**Kick-off: toy camera quadcopter**

Our toy-shop customers want a small drone that a beginner of 10 or over can fly in the living room, or outdoors in calm air, while a phone shows its live picture. Plan for 50,000 a year.

**Size and mass.** The craft lies ready to fly in a tray 270 x 270 mm and 50 mm deep. It weighs at most 130 g, because it will hit people.

**Flight.** It hovers for 0.12 h (about 7 minutes) on a charge and draws no more than 15 W in hover. Expect 200 flights in its life. Control and picture hold at 30 m in the open.

**What it must work with.** It obeys our 2.4 GHz handset and streams over Wi-Fi. The battery is charged outside the craft on our present USB lead: 3.7 V nominal, with a socket for a two-pole 15 A battery plug, 2.0 mm pitch, body 3.0 x 5.8 mm. The owner changes the battery without tools.

**Rough use.** A bump into a wall, or a flat hand laid lightly on the running craft, must not reach the blades. If a blade does strike something, it should give way. The craft survives a 1 m drop onto a hard floor. It lives at 0 to 40 °C, in dry and in damp rooms. It has to pass EN 71-1.

**Cost.** The craft with battery, without handset and charging lead, may cost us 16 US dollars ex works, tooling excluded.

**Who makes it.** We are an ordinary toy maker with our own assembly, printing and packing lines. Around us are suppliers for pressed and bent metal, castings, turned and headed parts, plastics moulding and forming, rubber, foam and textile cutting, springs, wire looms and circuit board assembly.

Please come back with a layout, the drive sums and an honest list of what still needs testing.

# The design

**What the rotors have to lift**

I plan on 105 g. A cautious sum of the pieces comes to about 118 g with leads, so I size the drive for that: 1.16 N. A craft that is steered by thrust differences needs roughly twice its weight in lift, or 0.58 N a rotor.

**Rotor size against the tray**

Larger rotors hover on less power. With 65 mm rotors, the ideal hover power for 1.16 N is 7.0 W. At 30 % overall efficiency that is 23 W, over the limit, and an 800 mAh cell lasts 6 minutes. With 120 mm rotors and the same margins round them, the craft is 280 mm wide and misses the tray.

I take 100 mm. Each rotor turns just above an octagonal ring 105 mm across flats inside, which leaves 2.6 mm outside the tips in plan. Two rings with an 18 mm fuselage between them put the shafts 123 mm apart. With the guards, 117 mm across each rotor, the craft is 240 mm square. Octagons let fuselage, shoulders and side bridges share the rings' flats.

**Motors for 200 flights**

200 flights are 24 hours. Small brushed motors with a gear are cheaper, but their brushes typically wear out within ten hours or so at this load. Four brushless outrunners of size 1503 drive the rotors directly.

- **Thrust:** at 12,000 rpm and a thrust coefficient of 0.12, a rotor gives 0.12 x 1.2 x 200² x 0.0998⁴ = 0.57 N. Four give 2.3 N, twice the weight, before the losses of cage and arms.
- **Torque:** I estimate 2.2 mN m in hover, at 8,600 rpm, and 4.4 mN m at 12,000.
- **Motor:** 4,500 rpm/V means 2.1 mN m per ampere. It gives 3.0 mN m continuously at 1.5 A, and 4.8 at the driver's limit of 2.4 A, less 0.1 A idle. Hover is continuous; full throttle is for bursts.
- **Bearings:** two 1.5 x 4 mm ball bearings carry each shaft. The blades' pulls cancel, and a 1 % difference leaves 0.2 N.
- **Seat:** a raised rim centres the motor, a key clocks it, and three M1.6 screws hold it through a 1.4 mm deck.

**Blades that fold when they hit**

A rigid propeller passes a strike on to the shaft. Here each blade swings on its own screw, 5 mm from the shaft. Spin throws it out and a strike folds it back, so no spring is needed. At full speed a 0.6 g blade pulls with 0.0006 x 0.0243 x 1,257² = 23 N. That acts 2.0 mm above the first gripped thread and bends a root 1.17 mm across: 46 N mm / 0.157 mm³ = 290 MPa. A class 10.9 screw yields at about 900 MPa. Tightening and fatigue at the thread's notch aren't in that sum: they have to be worked out, and the screws run for 24 hours, before release. The blades are unfilled nylon, which bends before it chips.

**One frame instead of bolted arms**

Separate arms would add joints and screws in the most heavily knocked places. I mould rings, arms, feet and lower fuselage as one piece. One hollow arm and two thin struts, 120° apart, hold each motor. The arms go on inside the shoulders as boxes, tied together by four ribs.

ABS would be stiffer, but a 33 g frame would weigh 38 g and crack sooner in a drop. I choose impact polypropylene with walls mostly 0.8 mm thick. The top shell is of the same resin, so both shrink alike, and the frame's sockets for the shell's bosses are slots that take up the scatter.

At 50,000 a year, injection moulding suits every plastic piece. The cost aim rules out side slides. Arm channels therefore open downward, and windows in the battery bay's ceiling let the mould form the catches below. Most upright faces on which the mould halves shut lean 3° or more.

**Guards: two pieces from one mould**

Four single guards would be twice as many pieces to mould, pack and clip on. Two double guards, each spanning a front and a rear rotor, are identical when turned half round. That halves the handling, and the cost aim settles it.

Each guard clips on with six barbs of 0.8 mm. Nylon would be tougher, but 0.7 % swelling in damp air over the 102 mm out to a tab is 0.7 mm, nearly the whole hook. So the guards are polypropylene too.

The flat web stands 7.5 mm above blades and screw heads. At an estimated 0.25 N/mm over the hub, it touches them at 2 N. Doubling the gap would bring the web's top to 48.7 mm in a 50 mm tray, on longer and softer legs.

**Where the cell goes**

The charging lead fixes one lithium cell. I choose 800 mAh, 43 x 25 x 9 mm. On edge in the middle of the fuselage, where balance wants it, it would cut through the level of the flight board, so it lies flat in a belly bay whose underside is 3.5 mm above the ground. The door hooks in at the rear and latches at the front with a moulded spring, so there is no tool or loose screw. Side flanges take a belly landing past the cell to stops in the bay. The ramps at their ends are 1 mm long, so that the level tops cover the whole 0.9 mm of the rear stops. With 2 mm ramps they would meet over only about 0.4 mm, and a hard landing might slip past them to the cell. The door still hooks in: the level tops begin 1.1 mm ahead of the catch's edge, on which it turns, so they only sink as it opens. A foam pad holds the cell up and leaves it room to swell.

**Electronics and wiring**

Four separate motor controllers would mean four more boards and their wiring. All four drivers sit on one flight board, 60 x 33 mm, with the sensors and receiver. The bought Wi-Fi board lies ahead of it, and a flat flex runs to the camera in the nose.

With every driver at its limit, the craft draws 4 x 2.4 + 0.6 = 10.2 A. The plug and fuse are rated 15 A and the cell 20 A.

Three leads from each motor drop through its seat and run in the arm's channel. Light strips lie inside the rings. Motor, light and Wi-Fi plugs have three, four and five poles, so a mix-up between the kinds leaves a plug that does not fit. No cable crosses a moving joint. Two quarter-wave antennas of 31 mm lie fore and aft.

The power button stands on a 4 N switch, which also ends its stroke.

**Assembly and service**

1. Screw the motors in from below; press in strips and leads.
2. Fit both boards and mate the plugs.
3. Press in the camera in its surround.
4. Close the shell over the button, with tape holding the button meanwhile, and drive six screws from below.
5. Fit the blades by hand of rotation, then snap on the guards.
6. Lay in the cell, mate its plug outside the bay, tuck it in and close the door.

Guards unclip for a blade change, and the shell comes off without disturbing the motors.

**Check against the brief**

- **Tray:** met, 240 x 240 x 43 mm in 270 x 270 x 50 mm.
- **Mass:** not shown yet, 105 g planned and 118 g on the cautious sum against 130 g. The closer ribs come on top and have to be added up. To be weighed.
- **Hover power:** to be tested. The estimate is 15 W, with no margin. Closer ribs will add to it: if they use up the mass limit of 130 g, it is 15 x (130 / 118)^1.5 = 17 W, over the limit, before what they take from the airflow. The cell would then last 0.14 h at most; would you accept that, if tests still show 0.12 h? Full throttle would lift at best 2.3 N / 1.28 N = 1.8 times the weight, so the ribs have to stay lighter or the rotors lift more, and steering has to be tested too.
- **Hover time:** to be tested. Four fifths of 0.8 Ah at 4.05 A gives 0.16 h, less with the closer ribs.
- **200 flights:** to be tested. There are no brushes to wear, but the cell fades, so hover time has to be measured on the 200th charge too.
- **Handset, phone and 30 m:** to be tested.
- **Beginners from 10, indoors and in calm air:** to be tested.
- **Charging lead:** met, with the same 3.7 V and two-pole 15 A plug, 2.0 mm pitch, body 3.0 x 5.8 mm.
- **Battery change without tools:** met, by a latch that a thumb frees with about 4 N and a plug that pulls out by hand.
- **Wall bump and light hand:** the bump is to be tested, the hand is not met. The rib without a leg may reach the blades at only 1 N, less than a hand weighs. A grip or firm press will, and a finger fits between the ribs or comes up through the open rings. This is the price of a light, open cage, and it is too high. Before release guards and rings need ribs close enough to keep fingers out, above and below the blades, and the guards a web stiff enough to hold off a pressing hand; all this has to be worked out and tested, within the 12 g left to the mass limit.
- **Blade gives way:** met by the pivots for a strike in the plane of rotation: at full speed 0.0006 x 0.005 x 1,257² x 19.3 / 44.8 = 2 N at the tip folds it. A push from above only bends the blade, to be tested.
- **1 m drop:** to be tested.
- **0 to 40 °C, damp rooms:** to be tested. One resin for frame and guards serves it.
- **EN 71-1:** to be tested. The finger openings are my main doubt.
- **Cost:** not costed, so the 16 US dollars aren't shown. Quotes for motors, cell and boards are needed before tooling. Slide-free moulds, one guard mould and one driver board serve it.

Three more weak spots remain. The cell lies in the belly, and a crushed cell can burn, so before release it has to be tried whether belly drops leave it unharmed. The model doesn't yet have the changes to the guards and rings: it still has the wide gaps between ribs, the open rings and the soft web. The frame alone may give 1.6 mm per newton at a motor seat, so the closed shell matters, and the give with it on has to be measured. Full speed needs about 3.6 V, so a part-used cell lifts less: how much has to be worked out, and steering tried on one.

design.py (build123d, millimetres) builds the pieces and their assembly, and ends with product, the parts list, where each made piece names the folder of its shop programs. Its other words: bodies: what moves as one, the first standing still; joins: how the copies of a body hold; joints: a tree, each at 0 in the pose drawn; holds_by: the pair that keeps a setting, or hand, or load; stops: copies that meet at the end of a range; followers: pushed along until they touch; cables: drawn only; order: each copy with the way it comes from, and how far; show: about six seconds of the product at work; yearly: how many are made in a year; spec: the ratings, loads, sizes and flows of such a product; turn: leaves its place by turning; drives: what moves each axis; tools: tool points with their payload; balances: it walks, flies, swims or balances. Part 1 of 2:

FILE: design.py
"""Gear2Play a toy camera quadcopter with four brushless rotors in caged octagonal rings.

x points to the camera, y to the left, z up; the feet stand on z = 0.
The frame, top shell, guard and door are built where they sit in the craft.
"""

import math
from functools import cache

from build123d import *


# ---------------------------------------------------------------- layout
MOTOR_XY = 61.5  # the four shafts stand on a square of 123
QUADRANTS = [(1, 1), (1, -1), (-1, -1), (-1, 1)]  # front left, front right, rear right, rear left
DRAFT = 0.7
SHUT_OFF = 3.0  # the draft of edges beside which the halves of a mould shut on each other
FRAME_WALL = 0.8
SHELL_WALL = 0.8  # the shell is of the frame's resin, so that both shrink and expand alike
PARTING_Z = 17.0  # the frame's widest line

# ---------------------------------------------------------------- rings: (distance from the shaft across the flats, z)
RING_IN, RING_OUT = 52.5, 57.0
RING_LOW, RING_EAVE, RING_TOP = 15.0, 19.3, 23.0
RIDGE_IN, RIDGE_OUT = 54.2, 55.2
LEDGE_OUT, LEDGE_LOW, LEDGE_TOP = 58.4, 16.0, 17.6
LEDGE_END_Y = 13.0  # ledge and hoop stop short of the fuselage
RING_CORNERS = [-67.5 + 45 * k for k in range(6)]  # from the fuselage round to the bridge
RING_SECTION = [(RING_IN + 0.05, RING_LOW), (RING_IN, PARTING_Z), (RING_IN + 0.05, RING_EAVE), (RIDGE_IN, RING_TOP),
                (RIDGE_OUT, RING_TOP), (RING_OUT, LEDGE_TOP), (RING_OUT, LEDGE_LOW), (RIDGE_IN, LEDGE_LOW), (RIDGE_IN, RING_LOW)]
LIGHT_CHANNEL = [(53.27, 13.0), (53.35, 19.1), (54.1, 20.9), (55.1, 20.9), (56.17, LEDGE_TOP), (56.23, 13.0)]
NIB_W, NIB_Z = 1.0, (20.0, 22.6)  # a small rib in the middle of the square flats
RELIEF_W, RELIEF_Z, RELIEF_DEPTH = (19.0, 22.0), (19.5, 22.3), 0.25  # a shallow thumb relief over each tab of the guard
KEEPER_SPAN, KEEPER_T, KEEPER_TOP = (-10.0, -7.9), 0.9, 19.8  # a lug on the ledge that the open end of the guard's hoop tucks behind

# ---------------------------------------------------------------- struts, seats and feet
ARM_ANGLE, STRUT_SPREAD = 225, 120
ARM_SECTION = [(2.8, 14.5), (2.9, PARTING_Z), (2.85, 18.3), (1.3, 20.3)]  # half width, z
STRUT_T, STRUT_EDGE = 1.2, 1.0
STRUT_AT_SEAT, STRUT_AT_RING = (13.8, 20.3), (15.3, 21.3)
SEAT_D, SEAT_LOW, SEAT_TOP = 17.0, 12.3, 20.5
ARM_CHANNEL = [(2.1, SEAT_LOW), (2.02, 18.0), (0.9, 19.45)]  # open downward through the seat's skirt, so that its core draws out
DECK_T = 1.4
FOOT_W, FOOT_TIP_W, FOOT_CORNER, FOOT_R = 5.8, 4.3, 1.4, 0.7  # a square peg
RIM_H, RIM_PLAY, RIM_LEAD = 0.9, 0.1, 0.3  # the rim centres the motor's base and takes its side loads
KEY_ANGLE, KEY_R, KEY_W = 120, 6.0, 1.8  # a key in the rim brings the base's tapped holes over those of the deck
MOTOR_PCD, MOTOR_HOLE = 11.0, 1.8  # three M1.6 of a 1503 motor
MOTOR_SCREW_ANGLES = [60, 180, 300]  # from the leads
LEAD_SLOT_R, LEAD_SLOT = 5.7, (2.4, 4.8)  # passes the motor's plug
GRIP_R, GRIP_T, GRIP_GAP = (20.0, 42.0), 0.9, 2.1  # ribs in the arm that pinch the three leads
ROOT_BOX, ROOT_WELL = (6.9, 6.0), (1.0, 6.1, 4.3)  # each arm goes on inside the shoulder as a box (length, width), in whose well (from, to, width) the leads rise
BRACE_T, BRACE_AT, BRACE_TOP = 0.85, 21.0, 20.5  # four ribs tie the boxes into a ring; the front one passes under the switch

# ---------------------------------------------------------------- fuselage
HALF_LENGTH = 106.0
BACK_Z, BACK_R = 43.2, 440.0  # the arched back
FLOOR_Z = 14.0
SIDE_Y = MOTOR_XY - RING_IN  # fuselage and bridges lie on flats of the octagons
DIAMOND = 2 * MOTOR_XY - RING_IN * math.sqrt(2)  # and so do the shoulders: x + y
SPINE_Y, SPINE_R = 8.85, 2.6
NOSE_R, CHIN_R, KEEL_R = 7.0, 8.0, 2.8
BLEND_R, BILGE_R = 8.0, 2.0
MIDBODY_END = 90.0  # where the rings join the fuselage
SEAM_Z, WING_SEAM_Z = 23.0, 20.6  # between frame and top shell
SEAM_SLOPE_Y = (12.0, 21.0)
SHELL_INSET = 0.05
WING_END = 54.0
SHOULDER = [(14, 42.3, 11), (23.3, 26, 3), (40, 23.6, 30), (58, 23.6, 0)]  # y, z and radius of each turn of the roof
SHOULDER_EDGE_R = 1.9
FACET_TOP, FACET_LOW = (8.2, 8.9, 42.3), (16.0, 21.6, 26.6)  # half width, y, z of the sunken shoulder panels
FACET_FLANK = 42.0
LABEL_X, LABEL_Y, LABEL_DEPTH, LABEL_CORNER = 39.0, 6.0, 0.3, 3.5
SCOOP_X, SCOOP_Y, SCOOP_DEPTH, SCOOP_CORNER = (70.0, 93.0), (3.8, 5.6), 1.5, 1.5
SCOOP_FLARE = (2.0, 0.6)  # of its deep end and of its sides
DIP_Y, DIP_R, DIP_DEPTH = 46.5, 20.0, 0.9  # finger dips on the wings
DIMPLE_D, DIMPLE_DEPTH, DIMPLES = 0.9, 0.2, [(41, 0), (84, 0.7)]  # over the screw bosses: x, and how deep the scoop is there
BRIDGE_POCKET = 0.8  # wall of the outer bridges
BRIDGE_WINDOW = 6.4  # passes the lights' leads, and reaches up to the bridge's roof so that the vestige of the shell's gate stands free
SPRUE_HOLE = 5.0  # where the sprue is drilled out of the floor
VENT, VENT_PITCH, VENT_X = (1.5, 7.0), 3.5, 62.0

# ---------------------------------------------------------------- screws and bosses, all
TAP_D, TAP_L, TAP_PILOT, TAP_CLEAR, TAP_HEAD_ROOM = 1.7, 5.0, 1.35, 1.9, 3.7
BOSS_D, TOWER_D, TOWER_FLOOR, SPIGOT = 3.6, 5.4, 1.2, 0.7
SHELL_SCREWS = [(way * x, way * y, z) for x, y, z in ((41, 0, 34.5), (84, 0, 27.6), (0, 33, 17.8)) for way in (1, -1)]  # x, y, z where the bosses meet
SHELL_PILOT_DEPTH = 5.6
SHRINK_PLAY, LEAD_IN = 0.5, 0.3  # sockets and screw holes are slots that point at the middle of the craft, for the scatter of shrinkage
LUG_X, LUG_T, LUG_W, LUG_LAP = (55.0, 70.0, 94.0), 0.8, 1.0, 1.4  # ribs of the shell that lap inside the frame's wall and keep the seam flush
PAN_HEAD_D, MOTOR_SCREW_L = 3.2, 3.0
COLLAR_HEAD = (3.6, 0.4)  # of the motor screws: 7.6 mm2, which at their 0.03 N m is 12 MPa on the deck
BOARD_Z, BOARD_T = 22.0, 0.8
BOARD_L, BOARD_W, BOARD_CORNER, BOARD_HOLE = 60.0, 33.0, 2.0, 2.0
BOARD_SCREWS = [(sx * 26.5, sy * 13.0) for sx, sy in QUADRANTS]
WIFI_X, WIFI_Z, WIFI_SIZE = 62.0, 20.5, (30.0, 14.0, 0.8)
WIFI_SCREWS = [(-12.0, 4.2), (12.0, -4.2)]

# ---------------------------------------------------------------- battery bay and door
BAY_L, BAY_W, BAY_LOW, BAY_R = 68.0, 30.0, 3.5, 1.5
BAY_WALL = 1.05  # at its root
CELL_SIZE, CELL_X = (43.0, 25.0, 9.0), -7.0  # 902540 pouch cell with its protection circuit
CEILING_Z, CELL_PLAY = 16.0, 0.3  # the floor is raised over the cell and its leads
DOOR_T, DOOR_GAP = 1.0, 0.25
DOOR_FLANGE_T, DOOR_FLANGE_TOP, DOOR_FLANGE_RAMP = 1.0, 8.5, 1.0  # they stand beside the cell and bear on the stops, so that a landing goes round the cell
STOP_T, STOP_W, STOP_LEAD = 1.1, 3.8, 2.0
DOOR_CORNER_R = DOOR_T / 2  # where flanges, tongue and latch rise from the plate
TONGUE_W, CATCH_W, CATCH_L = 10.0, 12.0, 1.7
TONGUE_GAP, TONGUE_LEAD = 0.55, 0.4  # the door is gated at its tongue's tip: room for the vestige behind the door, and the lead-in under the tip
LATCH_W, LATCH_T, LATCH_GAP, LATCH_TOP = 12.0, 1.1, 1.6, 13.3  # a U spring: about 4 N and 0.8% of strain free it
LATCH_BARB, LATCH_RAMP, LATCH_LEDGE = 0.8, 1.8, 1.2
THUMB_W, THUMB_TOP, THUMB_OUT = 7.0, 7.5, 1.5  # the latch's button stands out of a notch in the bay's front wall
PAD_SIZE, PAD_R = (30.0, 18.0, 3.0), 1.0  # soft polyurethane foam, squeezed to 2.5 with 3 N; the cell may swell 1 mm into it
POWER_PLUG_X, PLUG_WINDOW = 23.0, (4.6, 7.4, 0.3)  # the mated plug lies loose ahead of the cell; the window (length, width, corner radius) passes its socket once
PIGTAIL_AT, PIGTAIL_PITCH, PIGTAIL_GRIP = (26.4, -6.2), 2.8, 2.8  # where the socket's leads meet the board, and the slot that pinches them below it

# ---------------------------------------------------------------- camera and button
LENS_Z, BARREL_D, LENS_OPENING, BARREL_END = 23.0, 8.4, 5.5, 107.2
HOLDER_X, HOLDER_W = (97.0, 101.5), 10.4
HOLDER_KEY, RAIL_Y, RAIL_T = (4.8, 1.0), 3.0, 1.0  # the surround sits on two rails, with its key between them
CRUSH_Y, CRUSH_D, CRUSH = 3.5, 1.0, 0.04  # beads that press it against the cradle's front wall; their crushed crests are left off
CAMERA_PAD, PAD_RIB_Y, PAD_SQUEEZE = (4.0, 8.0, 2.0), 2.5, 0.6  # firm foam, by which two ribs of the shell press it down with about 3 N
CAMERA_W, CAMERA_T, CAMERA_LENS_D = 8.0, 2.5, 6.0
CAMERA_PLAY, CAMERA_KEY = 0.1, 1.2
BUTTON_X, BUTTON_D, BUTTON_TOP = BRACE_AT, 7.0, 42.2
BUTTON_RING = (3.6, 2.4, 0.15)  # sunk in the cap: outside, inside, depth
FLANGE_Z, FLANGE_D, STEM_D, STROKE = 35.5, 9.0, 2.2, 0.25  # the switch trips within this stroke and is the button's stop
POST_W = 8.4  # a post of the frame backs the board under the switch
BUTTON_FLOAT = 0.6  # under its collar, so that no stack of tolerances holds the switch down
COLLAR_Z = FLANGE_Z + BUTTON_FLOAT
SWITCH_SIZE, PLUNGER_D, SWITCH_H = (3.2, 4.2, 1.6), 2.0, 2.5  # PTS810
PLAY = 0.2  # round moulded pieces that slide

# ---------------------------------------------------------------- electrics, all
PIN_PITCH, SOCKET_DEPTH, SOCKET_H, SOCKET_WALL = 1.2, 4.5, 1.35, 0.6  # Molex Pico-EZmate 78171
SOCKET_Y, MOTOR_SOCKET_X, WIFI_SOCKET = 13.3, 14.6, (26.6, 7.0)
MOTOR_POLES, LIGHT_POLES, WIFI_POLES = 3, 4, 5
POWER_SOCKET, POWER_PLUG, POWER_PITCH = (4.2, 7.0, 6.5), (3.0, 5.8, 11.5), 2.0  # A30
VOLTS, MOTOR_LIMIT_A, STRIP_A, WIFI_A = 3.7, 2.4, 0.05, 0.3
BAROMETER_AT, FOAM_SIZE = (8.0, 0.0), (5.0, 5.0, 3.0)  # open cell, glued at its corners so that the sensor's port stays free
ANTENNA_AT, ANTENNA_L = (-28.5, 0.0), 31.0  # a quarter wave at 2.4 GHz
STRIP_T, STRIP_Z, STRIP_ENDS = 1.0, (16.0, 19.0), (-58, 148)  # upright on the inner wall of its channel
STRIP_GRIP, STRIP_GRIP_ANGLES = 0.3, [-45 + 45 * k for k in range(5)]  # a rib on each flat presses into the strip's coat
PHASE_D, SIGNAL_D, POWER_D, FLEX_T = 0.8, 0.6, 1.5, 0.3  # 28, 30 and 20 AWG, and the camera's flex

# ---------------------------------------------------------------- guard
HOOP_IN, HOOP_OUT, HOOP_TOP = 57.2, 58.5, 19.4
CAGE_Z, CAGE_R, EYE_R = 40.3, 39.0, 10.2
BAR_W, BAR_H, BAR_EDGE_R, NODE_R = 1.2, 1.7, 0.45, 1.2
LEG_W, LEG_H, LEG_R, KNEE_Z, LEG_LEAN = 1.3, 1.6, 14.0, 35.8, 4.0  # oval, and deeper the way it bends
LEG_FOOT_R = HOOP_IN + 0.2
SADDLE_X, SADDLE_T = 5.0, 1.1
BRIDGE_LEG_Y, NOSE_LEG_Y = 55.5, 15.0  # the two legs that don't stand on a corner
OVAL_Y, OVAL, OVAL_DEPTH = 69.5, (7.4, 19.0), 0.45  # the thumb recess in the saddle
GROOVE_Y, GROOVE = 81.0, (8.0, 0.8, 0.25)  # across the saddle's outer end
TAB_ANGLES = [-45, 45, 135]
TAB_W, TAB_TIP_W, TAB_LOW = 15.0, 11.5, 15.0
BARB = 0.8

# ---------------------------------------------------------------- motor, blades
BELL_D, BELL_LOW, BELL_TOP, BELL_WALL = 19.0, 1.4, 6.1, 0.5
PIVOT_R, PIVOT_Z, PIVOT_BOSS_D = 5.0, 7.7, 4.0
STATOR_D, STATOR_Z, TEETH = 15.2, (2.4, 4.7), 9
YOKE_D, TOOTH_W, SHOE_T, SLOT_GAP, COIL_R, COIL_T = 7.0, 1.3, 0.6, 1.2, (4.0, 6.7), 0.55
MAGNET_Z, AIR_GAP, SPOKE_W = (1.8, 5.45), 0.25, (3.0, 1.8)
BASE_D, BASE_T, TUBE_D, TUBE_TOP = 14.5, 1.7, 5.0, 5.0
SHAFT_D, BEARING_D, BEARING_W = 1.5, 4.0, 1.2  # 681X
ROOT_D, ROOT_H, ROOT_BORE = 5.4, 3.4, 2.6
PIVOT_HEAD_D, PIVOT_HEAD_H = 3.6, 0.8
SHOULDER_D, END_PLAY, PIVOT_THREAD, PIVOT_THREAD_L = 2.4, 0.2, 1.6, 2.0  # the tip stays inside the bell, clear of the coils
THREAD_RELIEF = 0.45  # in the bell, for the run-out of the screw's thread
TRAILING_EDGE = 0.35  # the aerofoil has a round nose, is thickest a third of the way back and tapers to the thinnest edge that fills
# along the blade, y and z of the trailing edge, y and z of the leading edge, thickness, camber
BLADE_ROWS = [(1.0, -1.9, 1.2, 1.9, 2.2, 2.4, 0.1), (5.0, -3.9, 0.2, 4.3, 2.9, 2.1, 0.2), (10.0, -6.2, -0.5, 6.3, 3.2, 1.4, 0.4),
              (18.0, -7.7, -0.8, 6.8, 3.1, 1.1, 0.5), (28.0, -7.2, -0.6, 6.6, 2.6, 1.0, 0.45), (37.0, -5.8, -0.1, 6.1, 2.2, 0.95, 0.35),
              (45.0, -4.0, 0.3, 5.5, 1.8, 0.9, 0.25)]
TIP_R = 2.2
RECESS = (1.6, 0.45, 0.7)  # size 0 cross: span, width, depth
# name: quadrant, hand (1 anticlockwise), angle of the rotor, swing of each blade from straight out
ROTORS = {"front left": ((1, 1), -1, 71, (-112, 63)), "front right": ((1, -1), 1, 72, (-111, -64)),
          "rear right": ((-1, -1), -1, 100, (-124, -106)), "rear left": ((-1, 1), 1, 8, (22, -23))}

BLADE_RANGES = {"front left": ((-8.5, 242.5), (-191, 9.5)), "front right": ((-19.5, 230.5), (-66.5, 138.5)),
                "rear right": ((-4, 203), (-22, 165)), "rear left": ((-152.5, 106), (-107.5, 151))}

MOTOR_CENTRE = Vector(MOTOR_XY, MOTOR_XY)
UP = (Align.CENTER, Align.CENTER, Align.MIN)


# ================================================================ shared shapes
def polar(radius, angle, z=0.0):
    return Vector(radius * math.cos(math.radians(angle)), radius * math.sin(math.radians(angle)), z)


def back_z(x, below=0.0):
    """Height of the arched back at x, or of a parallel arch below it."""
    return BACK_Z - BACK_R + math.sqrt((BACK_R - below) ** 2 - x * x)


def both_sides(half):
    """A closed outline from its half, given as (across, up)."""
    return [*half, *[(-u, v) for u, v in reversed(half)]]


def four(shape):
    """A shape of the front left quarter and its three mirror images."""
    right = shape.mirror(Plane.XZ)
    return [shape, right, right.mirror(Plane.YZ), shape.mirror(Plane.YZ)]


def two(shape):
    """A shape and its copy half a turn round the craft."""
    return [shape, shape.rotate(Axis.Z, 180)]


def slab(x, y, z):
    return Solid.make_box(x[1] - x[0], y[1] - y[0], z[1] - z[0], Plane((x[0], y[0], z[0])))


def peg(x, y, d, z_from, z_to, draft=DRAFT):
    """A round boss or core pin, d across at z_from, that narrows toward z_to."""
    length = abs(z_to - z_from)
    plane = Plane((x, y, z_from), z_dir=(0, 0, z_to - z_from))
    if not draft:
        return Solid.make_cylinder(d / 2, length, plane)
    return Solid.make_cone(d / 2, d / 2 - length * math.tan(math.radians(draft)), length, plane)


def rib(x, y, z_from, z_to, draft=DRAFT):
    """A rectangular rib or core blade that narrows toward z_to."""
    lean = abs(z_to - z_from) * math.tan(math.radians(draft))
    return lofted([[(x[0] + k, y[0] + k, z), (x[1] - k, y[0] + k, z), (x[1] - k, y[1] - k, z), (x[0] + k, y[1] - k, z)]
                   for k, z in ((0, z_from), (lean, z_to))])


def rounded_loft(*levels):
    """A body through rounded rectangles round the z axis, each given as (z, length, width, corner radius)."""
    wires = []
    for z, length, width, radius in levels:
        with BuildSketch(Plane.XY.offset(z)) as outline:
            RectangleRounded(length, width, radius)
        wires.append(outline.sketch.wire())
    return Solid.make_loft(wires, ruled=True)


def lofted(outlines):
    return Solid.make_loft([Wire.make_polygon(points) for points in outlines], ruled=True)


def on_octagon(across_flats, angle, z=0.0):
    """The point at that angle on an octagon round the origin."""
    return polar(across_flats / math.cos(math.radians(angle % 45 - 45 * (angle % 45 > 22.5))), angle, z)


def octagon_run(section, angles=RING_CORNERS):
    """A section carried along the flats of the front left ring, mitred at its corners."""
    return lofted([[MOTOR_CENTRE + on_octagon(a, angle, z) for a, z in section] for angle in angles])


def radial(angle, distance=0.0):
    """The upright plane across a ray from the front left motor; its z points outward."""
    return Plane(MOTOR_CENTRE + polar(distance, angle), x_dir=polar(1, angle + 90), z_dir=polar(1, angle))


def along_ray(outline, angle, start, end):
    """An outline (across, z) drawn out along a ray from the front left motor."""
    return lofted([[radial(angle, r).from_local_coords(p) for p in outline] for r in (start, end)])


def on_arm(shape):
    """Places a shape whose x runs from the front left motor along its arm."""
    return Pos(MOTOR_CENTRE) * Rot(0, 0, ARM_ANGLE) * shape


def cross_plan(inset, end_x, end_y, spine_inset=0.0):
    """Fuselage, shoulders and bridges seen from above, with the blends between them."""
    side, spine, diamond = SIDE_Y - inset, SIDE_Y - inset - spine_inset, DIAMOND - inset * math.sqrt(2)
    half = both_sides([(end_x, spine), (diamond - spine, spine), (side, diamond - side), (side, end_y)])
    with BuildSketch() as plan:
        Polygon(*half, *[(x, -y) for x, y in reversed(half)], align=None)
        fillet([v for v in plan.vertices() if abs(v.X) < end_x - 0.1 and abs(v.Y) < end_y - 0.1], BLEND_R + inset)
    return plan.face()


def slim_down(solid, half_width, opening):
    """Cuts the two drafted flanks on a body drawn out along y; opening is 1 if it widens upward."""
    lean = opening * math.tan(math.radians(DRAFT))
    flanks = both_sides([(half_width + lean * (z - SEAM_Z), z) for z in (0, 60)])
    return (solid & lofted([[(x, y, z) for y, z in flanks] for x in (-120, 120)])).solid()


def under_seam(reach=150.0):
    """All that lies below the seam between frame and top shell."""
    outline = both_sides([(reach, -reach), (reach, WING_SEAM_Z), (SEAM_SLOPE_Y[1], WING_SEAM_Z), (SEAM_SLOPE_Y[0], SEAM_Z)])
    return lofted([[(x, y, z) for y, z in outline] for x in (-reach, reach)])


def lens_hole():
    return Solid.make_cylinder(BARREL_D / 2 + PLAY / 2, 12, Plane((HOLDER_X[1] - 1, 0, LENS_Z), z_dir=(1, 0, 0)))


# ================================================================ frame
def keel(wall=0.0):
    """The boat-shaped lower fuselage, or the room in it."""
    end, low, top = HALF_LENGTH - wall, FLOOR_Z + wall, SEAM_Z + 3
    lean = math.tan(math.radians(DRAFT))
    with BuildPart() as side_view:
        with BuildSketch(Plane.XZ) as outline:
            Polygon(*both_sides([(end + lean * (z - SEAM_Z), z) for z in (low, top)]), align=None)
            fillet(outline.vertices().group_by(Axis.Y)[0], CHIN_R - wall)
        extrude(amount=12, both=True)
    with BuildPart() as body:
        add(slim_down(side_view.part, SPINE_Y - wall, 1))
        fillet([e for e in body.edges() if abs(e.center().Y) > 1 and e.center().Z < top - 1], KEEL_R - wall)
    return body.part


def midbody():
    """The frame between the rings: flanks, shoulders and inner bridges."""
    plan = Pos(0, 0, PARTING_Z) * cross_plan(0, MIDBODY_END, WING_END + FRAME_WALL)
    with BuildPart() as body:
        extrude(plan, PARTING_Z - FLOOR_Z, dir=(0, 0, -1), taper=DRAFT)
        fillet([e for e in body.edges().group_by(Axis.Z)[0] if abs(e.center().X) < MIDBODY_END - 1 and abs(e.center().Y) < WING_END], BILGE_R)
        extrude(plan, SEAM_Z + 1 - PARTING_Z, dir=(0, 0, 1), taper=DRAFT)
    return body.part


@cache
def frame_rooms(grow=0.0):
    """The rooms that are open to the top shell."""
    top = SEAM_Z + 2
    plan = Pos(0, 0, top) * cross_plan(FRAME_WALL + 0.05 - grow, 48, WING_END + grow, spine_inset=0.6)
    with BuildPart() as room:
        extrude(plan, top - FLOOR_Z - FRAME_WALL + grow, dir=(0, 0, -1), taper=DRAFT)
        fillet(room.edges().group_by(Axis.Z)[0].filter_by(lambda e: abs(e.center().X) < 47 and abs(e.center().Y) < WING_END - 2), BILGE_R - FRAME_WALL)
    return [room.part, keel(FRAME_WALL - grow)]


def foot_root(z):
    """Width of a foot where it goes on up through the hollow seat."""
    return FOOT_W + 2 * (z - SEAT_LOW) * math.tan(math.radians(DRAFT))


def seat_and_foot():
    """The motor's seat with its rim, on a square peg foot."""
    lean = math.tan(math.radians(DRAFT))
    top, bore = SEAT_TOP + RIM_H, (BASE_D + RIM_PLAY) / 2
    with BuildPart() as seat:
        add(rounded_loft((0, FOOT_TIP_W, FOOT_TIP_W, FOOT_CORNER - 0.4), (SEAT_LOW, FOOT_W, FOOT_W, FOOT_CORNER)))
        fillet(seat.edges().group_by(Axis.Z)[0], FOOT_R)
        with BuildSketch(Plane.XZ):
            Polygon((0, SEAT_LOW), (SEAT_D / 2 - lean * (PARTING_Z - SEAT_LOW), SEAT_LOW), (SEAT_D / 2, PARTING_Z), (SEAT_D / 2 - lean * (top - PARTING_Z), top),
                    (bore + RIM_LEAD, top), (bore, top - RIM_LEAD), (bore, SEAT_TOP), (0, SEAT_TOP), align=None)
        revolve(axis=Axis.Z)
    return Pos(MOTOR_CENTRE) * seat.part


def motor_keys():
    """The key in each seat's rim; the four motors are alike, so these are turned copies, not mirrored ones."""
    key = rib((KEY_R, BASE_D / 2 + 0.4), (-KEY_W / 2, KEY_W / 2), -0.1, RIM_H - RIM_LEAD, draft=8)
    return [seat * Rot(0, 0, KEY_ANGLE) * key for seat in SEATS]


def foot_core(grow=0.0):
    """The hollow of a foot, which also clears the motor's shaft clip."""
    low, wall = FRAME_WALL + 0.2 - grow, FRAME_WALL - grow
    levels = [(low, FOOT_TIP_W + 0.1), (SEAT_LOW, FOOT_W), (SEAT_TOP + 1, foot_root(SEAT_TOP + 1))]
    return Pos(MOTOR_CENTRE) * rounded_loft(*[(z, width - 2 * wall, width - 2 * wall, FOOT_CORNER - FRAME_WALL) for z, width in levels])


def bridge_section(wall=0.0, low=RING_LOW):
    return both_sides([(MOTOR_XY - RING_IN - 0.05 - wall, low), (MOTOR_XY - RING_IN - wall * 1.1, PARTING_Z),
                       (MOTOR_XY - RING_IN - 0.05 - wall * 1.1, RING_EAVE - wall / 4), (MOTOR_XY - RIDGE_IN - wall * 0.7, RING_TOP - wall)])


def corner_y(across_flats):
    """y of the corner at which a ring ends on its bridge."""
    return MOTOR_XY + across_flats * math.tan(math.radians(22.5))


def outer_bridge():
    end = [(corner_y(a), z) for a, z in ((RIDGE_OUT, RING_TOP), (RING_OUT, LEDGE_TOP), (LEDGE_OUT, LEDGE_TOP), (LEDGE_OUT, LEDGE_LOW))]
    inner = corner_y(RIDGE_IN) - 1
    with BuildPart() as bridge:
        add(lofted([[(x, y, z) for x, z in bridge_section()] for y in (WING_END + 0.1, corner_y(RIDGE_OUT))]))
        add(lofted([[(x, y, z) for y, z in (*end, (inner, LEDGE_LOW), (inner, RING_TOP))] for x in (RIDGE_IN - MOTOR_XY + 0.5, MOTOR_XY - RIDGE_IN - 0.5)]))
    return bridge.part


def tab_outline(grow=0.0):
    return both_sides([(TAB_TIP_W / 2 + grow, TAB_LOW), (TAB_W / 2 + grow, HOOP_TOP)])


def tab_notches():
    return [along_ray(tab_outline(PLAY), angle, RING_OUT, HOOP_OUT + 1) for angle in TAB_ANGLES]


def thumb_relief(angle):
    """A shallow flat in the ring's outer slope, which runs out just above the guard's hoop."""
    slope = lambda z: RING_OUT + (RIDGE_OUT - RING_OUT) * (z - LEDGE_TOP) / (RING_TOP - LEDGE_TOP)
    (low, top), (narrow, wide) = RELIEF_Z, RELIEF_W
    section = [(slope(low) + 0.05, low), (slope(top - 0.9) - RELIEF_DEPTH, top - 0.9), (slope(top) + 0.03, top), (RING_OUT, top)]
    bar = lofted([[radial(angle, r).from_local_coords((u, z)) for r, z in section] for u in (-wide, wide)])
    return (bar & along_ray(both_sides([(narrow / 2, low - 0.5), (wide / 2, top + 0.5)]), angle, RING_IN, HOOP_OUT)).solid()


def hoop_keeper():
    """Stands on the ledge's end, with a lead-in; it stops the hoop from spreading, which would free the tab beside it."""
    inner = HOOP_OUT + 0.1
    outer = inner + KEEPER_T
    section = [(LEDGE_OUT - 0.2, LEDGE_LOW), (outer, LEDGE_LOW), (outer, LEDGE_TOP), (outer - 0.03, KEEPER_TOP), (inner + 0.35, KEEPER_TOP),
               (inner + 0.02, KEEPER_TOP - 0.7), (inner, LEDGE_TOP), (LEDGE_OUT - 0.2, LEDGE_TOP)]
    return lofted([[radial(TAB_ANGLES[0], r).from_local_coords((u, z)) for r, z in section] for u in KEEPER_SPAN])


def frame_quarter():
    """Ring, ledge, arm, struts, seat and foot round the front left motor."""
    with BuildPart() as ledge:
        add(octagon_run([(RING_OUT, LEDGE_LOW), (LEDGE_OUT, LEDGE_LOW), (LEDGE_OUT, LEDGE_TOP), (RING_OUT, LEDGE_TOP)]))
        split(bisect_by=Plane((0, LEDGE_END_Y, 0), z_dir=(0, 1, 0)))
        add(tab_notches(), mode=Mode.SUBTRACT)
    with BuildPart() as quarter:
        add(octagon_run(RING_SECTION))
        add([thumb_relief(angle) for angle in TAB_ANGLES], mode=Mode.SUBTRACT)
        add([ledge.part, hoop_keeper()])
        add([along_ray(both_sides([(NIB_W / 2, NIB_Z[0]), (NIB_W / 2 - 0.1, NIB_Z[1])]), angle, RIDGE_OUT - 0.2, RIDGE_OUT + 0.9) for angle in (0, 90)])
        add(along_ray(both_sides(ARM_SECTION), ARM_ANGLE, SEAT_D / 2 - 2, RING_IN + 1))
        for angle in (ARM_ANGLE - STRUT_SPREAD, ARM_ANGLE + STRUT_SPREAD):
            ends = ((SEAT_D / 2 - 1, STRUT_AT_SEAT), (RIDGE_IN / math.cos(math.radians(15)), STRUT_AT_RING))
            add(lofted([[radial(angle, r).from_local_coords(p) for p in both_sides([(STRUT_EDGE / 2, low), (STRUT_T / 2, PARTING_Z), (STRUT_EDGE / 2, top)])]
                        for r, (low, top) in ends]))
        add(seat_and_foot())
    return quarter.part


def bay_block(wall, z_from, z_to):
    with BuildPart() as block:
        with BuildSketch(Plane.XY.offset(z_from)):
            RectangleRounded(BAY_L - 2 * wall, BAY_W - 2 * wall, max(BAY_R - wall, 0.6))
        extrude(amount=z_to - z_from, taper=DRAFT)
    return block.part


def strip_grip(angle):
    """A rib across the light channel, slotted so that it pinches the strip on the inner wall and stops it at the top."""
    wall, top = LIGHT_CHANNEL[1][0], STRIP_Z[1]
    jaw = wall + STRIP_T - STRIP_GRIP
    section = [(RING_OUT, LEDGE_LOW), (jaw + 0.5, LEDGE_LOW), (jaw, LEDGE_LOW + 0.7), (jaw - 0.04, top), (RING_IN, top), (RING_IN, RING_TOP), (RING_OUT, RING_TOP)]
    half = lambda z: GRIP_T / 2 + (z - top) * math.tan(math.radians(DRAFT))
    return lofted([[radial(angle, r).from_local_coords((side * half(z), z)) for r, z in section] for side in (-1, 1)])


def cell_recess(wall=0.0):
    """The recess in the bay's ceiling that takes the cell and its leads, or the hump over it."""
    x, y = (size / 2 + CELL_PLAY + wall for size in CELL_SIZE[:2])
    return rib((CELL_X - x, x - CELL_X), (-y, y), FLOOR_Z + (wall / 2 if wall else -1), CEILING_Z + wall)


def arm_roots():
    """The boxes that carry the arms on inside the shoulders, the ring of ribs between them, and the post under the switch."""
    low, (length, width) = FLOOR_Z + FRAME_WALL - 0.1, ROOT_BOX
    box = on_arm(rib((RING_IN + 0.6, RING_IN + length), (-width / 2, width / 2), low, BRACE_TOP))
    reach = 2 * MOTOR_XY - (RING_IN + length - 0.6) * math.sqrt(2) - BRACE_AT
    brace = rib((BRACE_AT - BRACE_T / 2, BRACE_AT + BRACE_T / 2), (-reach, reach), low, BRACE_TOP)
    post = rib((BUTTON_X - 0.6, BUTTON_X + 0.6), (-POST_W / 2, POST_W / 2), CEILING_Z + 0.2, BOARD_Z)
    return [*four(box), *[brace.rotate(Axis.Z, 90 * k) for k in range(4)], post]


@cache
def frame_hollows():
    """All that is cored out from below: light channels, wire ways, seats, bridges, screw towers and the cell's recess."""
    deck = SEAT_TOP - DECK_T
    with BuildPart() as quarter:
        add(octagon_run(LIGHT_CHANNEL, [-62, *RING_CORNERS[1:], 163]))
        add([strip_grip(angle) for angle in STRIP_GRIP_ANGLES], mode=Mode.SUBTRACT)
    with BuildPart() as arm:
        add(peg(MOTOR_XY, MOTOR_XY, SEAT_D - 2 * FRAME_WALL, SEAT_LOW, deck))
        with Locations(MOTOR_CENTRE):
            add(rounded_loft(*[(z, foot_root(z), foot_root(z), FOOT_CORNER) for z in (SEAT_LOW, deck + 1)]), mode=Mode.SUBTRACT)
        start, end, width = ROOT_WELL
        add(along_ray(both_sides(ARM_CHANNEL), ARM_ANGLE, LEAD_SLOT_R, RING_IN + start + 0.5))
        add(on_arm(rib((RING_IN + start, RING_IN + end), (-width / 2, width / 2), 13.0, BRACE_TOP + 0.5)))
        grip = rib((-GRIP_T / 2, GRIP_T / 2), (GRIP_GAP / 2, ARM_SECTION[1][0]), ARM_SECTION[-1][1], 12.0)
        add([on_arm(Pos(r, 0) * jaw) for r in GRIP_R for jaw in two(grip)], mode=Mode.SUBTRACT)
    pocket_y = (WING_END + 0.1 + BRIDGE_POCKET, corner_y(RIDGE_OUT) - BRIDGE_POCKET)
    section = bridge_section(BRIDGE_POCKET, 13.0)
    pocket = lofted([[(x, y + way * (z - RING_LOW) * math.tan(math.radians(DRAFT)), z) for x, z in section] for y, way in zip(pocket_y, (1, -1))])
    window = rib((-BRIDGE_WINDOW / 2, BRIDGE_WINDOW / 2), (WING_END - 5, WING_END + 2), 13.0, RING_TOP - BRIDGE_POCKET, draft=SHUT_OFF)
    towers = [peg(x, y, TAP_HEAD_ROOM + 2 * (z - FLOOR_Z) * math.tan(math.radians(0.5)), FLOOR_Z - 1, z - TOWER_FLOOR, draft=0.5) for x, y, z in SHELL_SCREWS]
    return [*four(quarter.part), *four(arm.part), *two(pocket), *two(window), *towers, cell_recess()]


BAY_END = BAY_L / 2 - BAY_WALL + 0.1  # inside, at the door
BAY_SIDE = BAY_W / 2 - BAY_WALL + 0.1
DOOR_TOP = BAY_LOW + DOOR_T


LEDGE_Y = (THUMB_W / 2 + DOOR_GAP, LATCH_W / 2 + 0.5)  # the latch's two ledges lie beside the notch for its button


def catch_window(depth, span):
    """Widens upward from a ledge on the bay's front wall: by the shut-off angle on its three free sides, by plain draft along the wall."""
    outlines = []
    for z in (DOOR_TOP, CEILING_Z):
        free = 0.1 + (z - DOOR_TOP) * math.tan(math.radians(SHUT_OFF))
        edge, wall = BAY_END - depth - free, BAY_END + 0.05 + (z - DOOR_TOP) * math.tan(math.radians(DRAFT))
        outlines.append([(edge, span[0] - free, z), (wall, span[0] - free, z), (wall, span[1] + free, z), (edge, span[1] + free, z)])
    return lofted(outlines)


def catch_windows():
    """The openings in the bay's ceiling through which the mould forms the tops of the door's catch and of the latch's ledges."""
    rear, front = catch_window(CATCH_L, (-CATCH_W / 2, CATCH_W / 2)), catch_window(LATCH_LEDGE, LEDGE_Y)
    return [rear.mirror(Plane.YZ), front, front.mirror(Plane.XZ)]


def bay_fittings():
    """Stops for the cell and for the door's flanges, the catch for its tongue and the ledges for its latch, all with lead-ins."""
    fittings = []
    for way in (1, -1):
        face = CELL_X + way * (CELL_SIZE[0] / 2 + CELL_PLAY)
        stop = rib(sorted((face, face + way * STOP_T)), (BAY_SIDE - STOP_W, BAY_SIDE + 0.5), CEILING_Z + 0.2, DOOR_FLANGE_TOP)
        corner = [(BAY_SIDE - STOP_W - 0.1, DOOR_FLANGE_TOP + STOP_LEAD), (BAY_SIDE - STOP_W - 0.1, DOOR_FLANGE_TOP - 0.1), (BAY_SIDE - STOP_W + STOP_LEAD, DOOR_FLANGE_TOP - 0.1)]
        stop = (stop - lofted([[(x, y, z) for y, z in corner] for x in (face - 2, face + 2)])) & (bay_block(0.4, FLOOR_Z + 0.4, BAY_LOW) + cell_recess(0.4))
        fittings += [stop, stop.mirror(Plane.XZ)]
    for way, depth, spans in ((-1, CATCH_L, [(-CATCH_W / 2, CATCH_W / 2)]), (1, LATCH_LEDGE, [LEDGE_Y, [-y for y in LEDGE_Y]])):
        wall, edge = BAY_END + 0.3, BAY_END - depth
        section = [(wall, BAY_LOW), (edge + 0.5, BAY_LOW), (edge, BAY_LOW + 0.5), (edge, DOOR_TOP), (wall, DOOR_TOP)]
        fittings += [lofted([[(way * x, y, z) for x, z in section] for y in span]) for span in spans]
    return fittings


def holder_block():
    """The square body of the lens surround, round the lens axis."""
    with BuildPart() as block:
        with BuildSketch(along_lens(HOLDER_X[0])):
            RectangleRounded(HOLDER_W, HOLDER_W, 1.2)
        extrude(amount=HOLDER_X[1] - HOLDER_X[0], taper=DRAFT)
    return block.part


def camera_cradle():
    """Two rails that the lens surround sits on, a front wall, and a rear wall whose beads press it forward."""
    (back, front), floor, seat = HOLDER_X, FLOOR_Z + FRAME_WALL, LENS_Z - HOLDER_W / 2
    with BuildPart() as cradle:
        add([rib((back - 0.6, front + 0.5), (y - RAIL_T / 2, y + RAIL_T / 2), floor, seat + 0.3) for y in (-RAIL_Y, RAIL_Y)])
        add(Pos(0, 0, LENS_Z) * holder_block(), mode=Mode.SUBTRACT)
        add(rib((back - 1.3, back - 0.25), (-4.5, 4.5), floor - 0.2, LENS_Z - 1))
        add(rib((front - 0.03, front + 1.1), (-5.4, 5.4), floor + 0.9, LENS_Z - 1))
        for y in (-CRUSH_Y, CRUSH_Y):
            x = back + CRUSH - CRUSH_D / 2
            add([peg(x, y, CRUSH_D, floor - 0.1, LENS_Z - 2.5, draft=0), peg(x, y, CRUSH_D, LENS_Z - 2.5, LENS_Z - 1.3, draft=14)])
        add(keel(FRAME_WALL / 2), mode=Mode.INTERSECT)
    return cradle.part


def radial_slot(x, y, width, z_from, z_to):
    """A slot through (x, y) that points at the middle of the craft."""
    with BuildPart() as slot:
        with BuildSketch(Plane((x, y, z_from))):
            SlotOverall(width + SHRINK_PLAY, width, rotation=math.degrees(math.atan2(y, x)))
        extrude(amount=z_to - z_from)
    return slot.part


@cache
def make_frame():
    floor = FLOOR_Z + FRAME_WALL
    with BuildPart() as frame:
        add(keel())
        add(midbody())
        add(under_seam(), mode=Mode.INTERSECT)
        add(four(frame_quarter()))
        add(motor_keys())
        add(two(outer_bridge()))
        add(bay_block(0, FLOOR_Z + 1.5, BAY_LOW))
        add(frame_rooms(), mode=Mode.SUBTRACT)
        # battery bay, with the notch for the latch's button
        add(bay_block(BAY_WALL - 0.15, BAY_LOW - 1, FLOOR_Z), mode=Mode.SUBTRACT)
        add(cell_recess(FRAME_WALL))
        add(rib((BAY_END - 1, BAY_END + 2), (-LEDGE_Y[0] - 0.03, LEDGE_Y[0] + 0.03), BAY_LOW - 1, THUMB_TOP + DOOR_GAP), mode=Mode.SUBTRACT)
        add(arm_roots())
        # screw towers and the bosses of both boards
        add([peg(x, y, TOWER_D + 2 * (z - FLOOR_Z) * math.tan(math.radians(DRAFT)), floor - 0.2, z + SPIGOT) for x, y, z in SHELL_SCREWS])
        seats = [(x, y, BOARD_Z) for x, y in BOARD_SCREWS] + [(WIFI_X + x, y, WIFI_Z) for x, y in WIFI_SCREWS]
        add([peg(x, y, BOSS_D + 0.2, floor - 0.2, z) for x, y, z in seats])
        add(camera_cradle())
        add(lens_hole(), mode=Mode.SUBTRACT)
        add(frame_hollows(), mode=Mode.SUBTRACT)
        add(bay_fittings())
        holes = [*catch_windows(), *four(foot_core())]
        holes += [radial_slot(x, y, BOSS_D + PLAY, z, z + SPIGOT + 1) for x, y, z in SHELL_SCREWS]
        holes += [peg(x, y, TAP_PILOT, z, z - TAP_L, draft=0) for x, y, z in seats]
        add(holes, mode=Mode.SUBTRACT)
        add([radial_slot(x, y, TAP_CLEAR, z - TOWER_FLOOR - 0.5, z + 0.5) for x, y, z in SHELL_SCREWS], mode=Mode.SUBTRACT)
        # motor screws and leads through each seat's deck
        with BuildSketch(Plane.XY.offset(SEAT_TOP)):
            with Locations(*[Pos(sx * MOTOR_XY, sy * MOTOR_XY) * Rot(0, 0, lead_angle(sx, sy)) for sx, sy in QUADRANTS]):
                with Locations(*[polar(MOTOR_PCD / 2, angle) for angle in MOTOR_SCREW_ANGLES]):
                    Circle(MOTOR_HOLE / 2)
                with Locations((LEAD_SLOT_R, 0)):
                    RectangleRounded(*LEAD_SLOT, 0.5)
        extrude(amount=-DECK_T - 0.1, mode=Mode.SUBTRACT)
        # vents through the floor, and a keyhole through the bay's ceiling for the battery socket and its leads
        with BuildSketch(Plane.XY.offset(FLOOR_Z)):
            with Locations((VENT_X, 0), (-VENT_X, 0)), GridLocations(VENT_PITCH, 0, 5, 1):
                SlotOverall(VENT[1], VENT[0], rotation=90)
        extrude(amount=FRAME_WALL, mode=Mode.SUBTRACT)
        with BuildSketch(Plane((PIGTAIL_AT[0] - 0.4, 0, CEILING_Z))):
            with Locations((0, 2)):
                RectangleRounded(*PLUG_WINDOW)
            with Locations((0, PIGTAIL_AT[1] / 2 - 1)):
                RectangleRounded(PIGTAIL_GRIP, -PIGTAIL_AT[1], 0.7)
        extrude(amount=FRAME_WALL, mode=Mode.SUBTRACT)
        with Locations((0, 0, CEILING_Z + FRAME_WALL)):
            Hole(SPRUE_HOLE / 2, FRAME_WALL)
    return frame.part


def lead_angle(sx, sy):
    """The way from a motor to the middle of the craft."""
    return math.degrees(math.atan2(-sy, -sx))


# ================================================================ top shell
def spine(wall=0.0):
    """The arched back with its rounded nose and tail, or the room in it."""
    end, low = HALF_LENGTH - wall, 18.0 - wall
    lean = math.tan(math.radians(DRAFT))
    top_x, low_x = end - lean * (back_z(end) - SEAM_Z), end + lean * (SEAM_Z - low)
    with BuildPart() as side_view:
        with BuildSketch(Plane.XZ) as outline:
            with BuildLine():
                arch = ThreePointArc(*[(x, back_z(x, wall)) for x in (-top_x, 0, top_x)])
                Polyline(arch @ 1, (low_x, low), (-low_x, low), arch @ 0)
            make_face()
            fillet(outline.vertices().sort_by(Axis.Y)[-2:], NOSE_R - wall)
        extrude(amount=12, both=True)
    with BuildPart() as body:
        add(slim_down(side_view.part, SPINE_Y - wall, -1))
        fillet([e for e in body.edges() if abs(e.center().Y) > 1 and e.center().Z > low + 1], SPINE_R - wall)
    return body.part


def shoulders(wall=0.0):
    """The domed shoulders that run out into the wings, or the room in them."""
    low = 18.0 - wall
    axis = Axis((0, 0, BACK_Z - BACK_R), (0, 1, 0))
    with BuildPart() as roof:
        with BuildSketch(Plane.YZ) as outline:
            Polygon(*both_sides([(SHOULDER[-1][0], 10), *[(y, z) for y, z, _ in reversed(SHOULDER)]]), align=None)
            for y, _, radius in SHOULDER[:-1]:
                fillet([v for v in outline.vertices() if abs(abs(v.X) - y) < 0.01], radius)
            if wall:
                offset(amount=-wall)
        revolve(axis=axis, revolution_arc=16)
    end_x = 48.0
    plan = Pos(0, 0, low) * cross_plan(SHELL_INSET + wall, end_x, WING_END - 0.05 - wall, spine_inset=0.6)
    with BuildPart() as body:
        extrude(plan, 27, dir=(0, 0, 1), taper=DRAFT)
        add(roof.part.rotate(axis, -8), mode=Mode.INTERSECT)
        top = [e for e in body.edges() if min(v.Z for v in e.vertices()) > low + 1]
        walls = [f for f in body.faces() if abs(f.normal_at().Z) < 0.05 and abs(f.center().X) < end_x - 1 and abs(f.center().Y) < WING_END - 2]
        fillet([e for e in top if any(e in f.edges() for f in walls)], SHOULDER_EDGE_R - wall)
    return body.part


def dents(grow=0.0):
    """What is sunk into the top shell: shoulder facets, scoops, finger dips and the label field. grow gives their backs."""
    (top_w, top_y, top_z), (low_w, low_y, low_z) = FACET_TOP, FACET_LOW
    slope = Vector(0, top_y - low_y, top_z - low_z)
    facet = Plane((0, low_y, low_z), x_dir=(-1, 0, 0), z_dir=(0, slope.Z, -slope.Y))
    flare, length = math.tan(math.radians(FACET_FLANK)), slope.length
    widen = grow * (1 / math.cos(math.radians(FACET_FLANK)) - flare)
    facet_cut = lofted([[facet.from_local_coords((u, v, h - grow)) for u, v in both_sides([(low_w + grow + h * flare, -grow), (top_w + widen + h * flare, length + 1 + grow)])]
                        for h in (0, 7)])
    facet_cut = facet_cut.cut(slab((-40, 40), (0, 40), (0, low_z - grow)))
    floor = [(x, back_z(x) - depth - grow) for x, depth in zip(SCOOP_X, (SCOOP_DEPTH, 0))]
    outlines = []
    for h in (0, 3):
        outline = Wire.make_polygon([(x - (h * SCOOP_FLARE[0] + grow / 4) * (x == SCOOP_X[0]), side * (y + h * SCOOP_FLARE[1] + grow / 2), z + h)
                                     for side, run in ((1, 1), (-1, -1)) for (x, z), y in list(zip(floor, SCOOP_Y))[::run]])
        outlines.append(Face(outline).fillet_2d(SCOOP_CORNER + h + grow / 2, outline.vertices().group_by(Axis.X)[0]).outer_wire())
    scoop = Solid.make_loft(outlines, ruled=True)
    dip = Solid.make_sphere(DIP_R + grow, Plane((0, DIP_Y, SHOULDER[-1][1] + DIP_R - DIP_DEPTH), z_dir=(1, 0, 0)))
    with BuildPart() as label:
        with BuildSketch() as field:
            Rectangle(2 * (LABEL_X + grow / 2), 2 * (LABEL_Y + grow / 2))
            chamfer(field.vertices(), LABEL_CORNER)
        extrude(amount=50)
        with Locations((0, 0, BACK_Z - BACK_R)):
            Cylinder(BACK_R - LABEL_DEPTH - grow, 30, rotation=(90, 0, 0), mode=Mode.SUBTRACT)
    return [*two(facet_cut), *two(scoop), *two(dip), label.part]


@cache
def shell_room(wall=SHELL_WALL):
    with BuildPart() as room:
        add(spine(wall))
        add(shoulders(wall))
        add(dents(wall), mode=Mode.SUBTRACT)
    return room.part


def button_hole():
    return peg(BUTTON_X, 0, BUTTON_D + 2 * PLAY, COLLAR_Z - 1, BACK_Z + 1, draft=0.5)


def shell_boss(x, y, z):
    """Hangs from the roof into the socket of its tower; its end has a lead-in."""
    with BuildPart() as boss:
        add(peg(x, y, BOSS_D + 2 * (BACK_Z - z) * math.tan(math.radians(DRAFT)), BACK_Z, z))
        chamfer(boss.edges().filter_by(GeomType.CIRCLE).sort_by(Axis.Z)[0], LEAD_IN)
    return boss.part

def seam_lug(x):
    """A rib on the shell's flank that goes on down inside the frame's wall, with a lead-in."""
    lean, low = math.tan(math.radians(DRAFT)), SEAM_Z - LUG_LAP
    flank = SPINE_Y - SHELL_WALL
    section = [(flank - LUG_W - lean * (BACK_Z - low), BACK_Z), (flank - LUG_W, low), (flank - 0.4, low), (flank, low + 0.8), (flank, SEAM_Z), (flank + 0.3, SEAM_Z), (flank + 0.3, BACK_Z)]
    return lofted([[(x + side * (LUG_T / 2 + (z - SEAM_Z) * lean), y, z) for y, z in section] for side in (-1, 1)])


@cache
def make_top_shell():
    # bosses, ribs and the button's collar end half way into the roof
    room = shell_room(SHELL_WALL / 2)
    bosses = [shell_boss(*place) & room for place in SHELL_SCREWS[1::2]]
    lugs = [seam_lug(x) & room for x in LUG_X]
    pad_top = LENS_Z + HOLDER_W / 2 + CAMERA_PAD[2] - PAD_SQUEEZE
    pad_ribs = [rib((HOLDER_X[0] - 0.5, HALF_LENGTH), (y - 0.55, y + 0.55), BACK_Z - 10, pad_top) & room for y in (-PAD_RIB_Y, PAD_RIB_Y)]
    collar = peg(BUTTON_X, 0, FLANGE_D + 0.5, BACK_Z, COLLAR_Z) & room
    with BuildPart() as shell:
        add(spine())
        add(shoulders())
        add(dents(), mode=Mode.SUBTRACT)
        add(shell_room(), mode=Mode.SUBTRACT)
        add(under_seam(), mode=Mode.SUBTRACT)
        add([collar, *pad_ribs, *[twin for boss in bosses for twin in two(boss)], *[twin for lug in lugs for twin in four(lug)]])
        add([peg(x, y, TAP_PILOT, z, z + SHELL_PILOT_DEPTH, draft=0) for x, y, z in SHELL_SCREWS], mode=Mode.SUBTRACT)
        add([button_hole(), lens_hole()], mode=Mode.SUBTRACT)
        for x, sunk in DIMPLES:
            floor = back_z(x) - sunk - DIMPLE_DEPTH
            add(two(peg(-x, 0, DIMPLE_D, floor, floor + 0.5, draft=-45)), mode=Mode.SUBTRACT)
    return shell.part


# ================================================================ guard
SADDLE_TOP = RING_TOP + SADDLE_T
HOOP_MID = (LEDGE_TOP + HOOP_TOP) / 2


@cache
def leg_paths():
    """The centre line of each leg of the front left cage, from the middle hoop down; the rib that points at the shoulder has none."""
    paths, lean = [], math.tan(math.radians(LEG_LEAN))
    for k in (0, 1, 2, 3, 4, 5, 7):
        angle = -22.5 + 45 * k
        node = MOTOR_CENTRE + polar(CAGE_R, angle)
        foot, foot_z = MOTOR_CENTRE + polar(LEG_FOOT_R / math.cos(math.radians(22.5)), angle), HOOP_TOP
        if k == 5:
            foot, foot_z = Vector(SADDLE_X, BRIDGE_LEG_Y), SADDLE_TOP
        if k == 7:
            foot = Vector(NOSE_LEG_Y + LEG_FOOT_R * math.sqrt(2), NOSE_LEG_Y)
        way = (foot - node).normalized()
        with BuildLine() as path:
            FilletPolyline(node + (0, 0, CAGE_Z), *[foot + way * lean * (foot_z - z) + (0, 0, z) for z in (KNEE_Z, LEDGE_TOP)], radius=LEG_R)
        paths.append(path.wire())
    return paths


def cage_top():
    """The flat web over a rotor: two hoops and eight ribs with blended nodes."""
    with BuildPart() as web:
        with BuildSketch(Plane.XY.offset(CAGE_Z - BAR_H / 2)) as plan:
            Circle(CAGE_R + BAR_W / 2)
            with BuildSketch(mode=Mode.PRIVATE) as fields:
                Circle(CAGE_R - BAR_W / 2)
                Circle(EYE_R + BAR_W / 2, mode=Mode.SUBTRACT)
                for k in range(4):
                    Rectangle(2 * CAGE_R + 2, BAR_W, rotation=22.5 + 45 * k, mode=Mode.SUBTRACT)
                fillet([v for v in fields.vertices() if abs(v.Y) > 0.01], NODE_R)
            add(fields.sketch, mode=Mode.SUBTRACT)
            Circle(EYE_R - BAR_W / 2, mode=Mode.SUBTRACT)
        extrude(amount=BAR_H)
        fillet(web.edges().group_by(Axis.Z)[0] + web.edges().group_by(Axis.Z)[-1], BAR_EDGE_R)
    return Pos(MOTOR_CENTRE) * web.part


def snap_tab(angle):
    """Hangs from the hoop into a notch of the ledge; its barb hooks under the ring's outer wall."""
    barb_top = LEDGE_LOW - PLAY
    section = [(HOOP_IN - 0.1, TAB_LOW), (RING_OUT - BARB, barb_top - 0.2), (RING_OUT - BARB, barb_top), (HOOP_IN - 0.1, barb_top), (HOOP_IN, HOOP_TOP),
               (HOOP_OUT + 0.05, HOOP_TOP), (HOOP_OUT + 0.15, HOOP_MID), (HOOP_OUT + 0.05, TAB_LOW)]
    bar = lofted([[radial(angle, a).from_local_coords((u, z)) for a, z in section] for u in (-TAB_W, TAB_W)])
    return (bar & along_ray(tab_outline(), angle, RING_IN, HOOP_OUT + 1)).solid()


@cache
def make_guard():
    with BuildPart() as cage:
        add(octagon_run([(HOOP_IN, LEDGE_TOP), (HOOP_OUT, LEDGE_TOP), (HOOP_OUT, HOOP_TOP - 0.5), (HOOP_OUT - 0.3, HOOP_TOP), (HOOP_IN, HOOP_TOP)]))
        split(bisect_by=Plane((0, LEDGE_END_Y, 0), z_dir=(0, 1, 0)))
        add([snap_tab(angle) for angle in TAB_ANGLES])
        add(cage_top())
        for k, path in enumerate(leg_paths()):
            with BuildSketch(Plane(path @ 0, x_dir=(path % 0).cross(Vector(0, 0, 1)), z_dir=path % 0), mode=Mode.PRIVATE) as bar:
                Ellipse(LEG_W / 2, LEG_H / 2)
            leg = sweep(bar.sketch, path, mode=Mode.PRIVATE)
            add(leg.split(Plane.XY.offset(RING_TOP + 0.3 if k in (4, 5) else HOOP_TOP - 0.9)))
    near, far = corner_y(HOOP_IN), corner_y(HOOP_OUT)
    with BuildPart() as guard:
        add([cage.part, cage.part.mirror(Plane.YZ)])
        # the saddle over the bridge, and the wall that ties it to both hoops
        add(slab((-SADDLE_X, SADDLE_X), (WING_END + 0.2, far), (RING_TOP, SADDLE_TOP)))
        corner = MOTOR_XY - HOOP_IN
        add(lofted([[(x, y - lean, z) for x, y in both_sides([(corner, near + 0.1), (SADDLE_X, near + 0.7), (SADDLE_X, far + 0.6)])]
                    for lean, z in ((0, LEDGE_TOP), (0.15, SADDLE_TOP))]))
        with BuildSketch(Plane((0, OVAL_Y, SADDLE_TOP))):
            RectangleRounded(*OVAL, 3)
        extrude(amount=-OVAL_DEPTH, taper=30, mode=Mode.SUBTRACT)
        with BuildSketch(Plane((0, GROOVE_Y, SADDLE_TOP))):
            Rectangle(*GROOVE[:2])
        extrude(amount=-GROOVE[2], taper=30, mode=Mode.SUBTRACT)
    return guard.part


# ================================================================ blades
def blade_section(row, lower=None):
    """The cambered section at one row. With lower: all that lies under its middle line, down to that z."""
    x, y0, z0, y1, z1, thick, camber = row
    at = lambda t, rise: Vector(x, y0 + (y1 - y0) * t, z0 + (z1 - z0) * t + 4 * camber * t * (1 - t) + rise)
    if lower is None:
        # s: the share of the chord behind the nose, in steps that close up toward it
        steps = [(k / 6) * abs(k / 6) for k in range(-6, 7)]
        half = lambda s: 1.3 * (thick - TRAILING_EDGE / 9) * math.sqrt(s) * (1 - s) + TRAILING_EDGE / 2 * s * s
        points = [at(1 - abs(s), math.copysign(half(abs(s)), s)) for s in steps]
        return Wire([Edge.make_spline(points, parameters=list(range(len(points)))), Edge.make_line(points[-1], points[0])])
    middle = [at(t, 0) for t in (-0.15, 0.5, 1.15)]
    rim = [middle[2], Vector(x, 30, middle[2].Z), Vector(x, 30, lower), Vector(x, -30, lower), Vector(x, -30, middle[0].Z), middle[0]]
    return Wire([Edge.make_bezier(middle[0], 2 * middle[1] - (middle[0] + middle[2]) / 2, middle[2]), *(Edge.make_line(a, b) for a, b in zip(rim, rim[1:]))])


@cache
def make_blade_a():
    """The blade that turns anticlockwise: pivot on the z axis, leading edge toward +y."""
    tip, trailing, _, leading, *_ = BLADE_ROWS[-1]
    with BuildPart() as tip_trim:
        with BuildSketch(Plane.XY.offset(-5)) as plan:
            Polygon((-5, -12), (tip - 6, -12), (tip - 6, trailing - 3), (tip - 0.2, trailing + 0.8), (tip - 0.2, leading - 0.5), (tip - 6, leading + 2), (tip - 6, 12), (-5, 12), align=None)
            fillet(plan.vertices().group_by(Axis.X)[-1], TIP_R)
        extrude(amount=12)
    with BuildPart() as blade:
        add(Solid.make_loft([blade_section(row) for row in BLADE_ROWS]))
        add(tip_trim.part, mode=Mode.INTERSECT)
        Cylinder(ROOT_D / 2, ROOT_H, align=UP)
        fillet(blade.edges().filter_by(GeomType.CIRCLE).filter_by(lambda e: abs(e.center().Z - ROOT_H) < 0.01), 0.3)
        with Locations((0, 0, ROOT_H)):
            CounterBoreHole(ROOT_BORE / 2, PIVOT_HEAD_D / 2 + 0.1, PIVOT_HEAD_H - 0.1, ROOT_H + 1)
    return blade.part


@cache
def make_blade_b():
    """The blade that turns clockwise."""
    with BuildPart() as blade:
        add(make_blade_a())
        mirror(about=Plane.XZ, mode=Mode.REPLACE)
    return blade.part
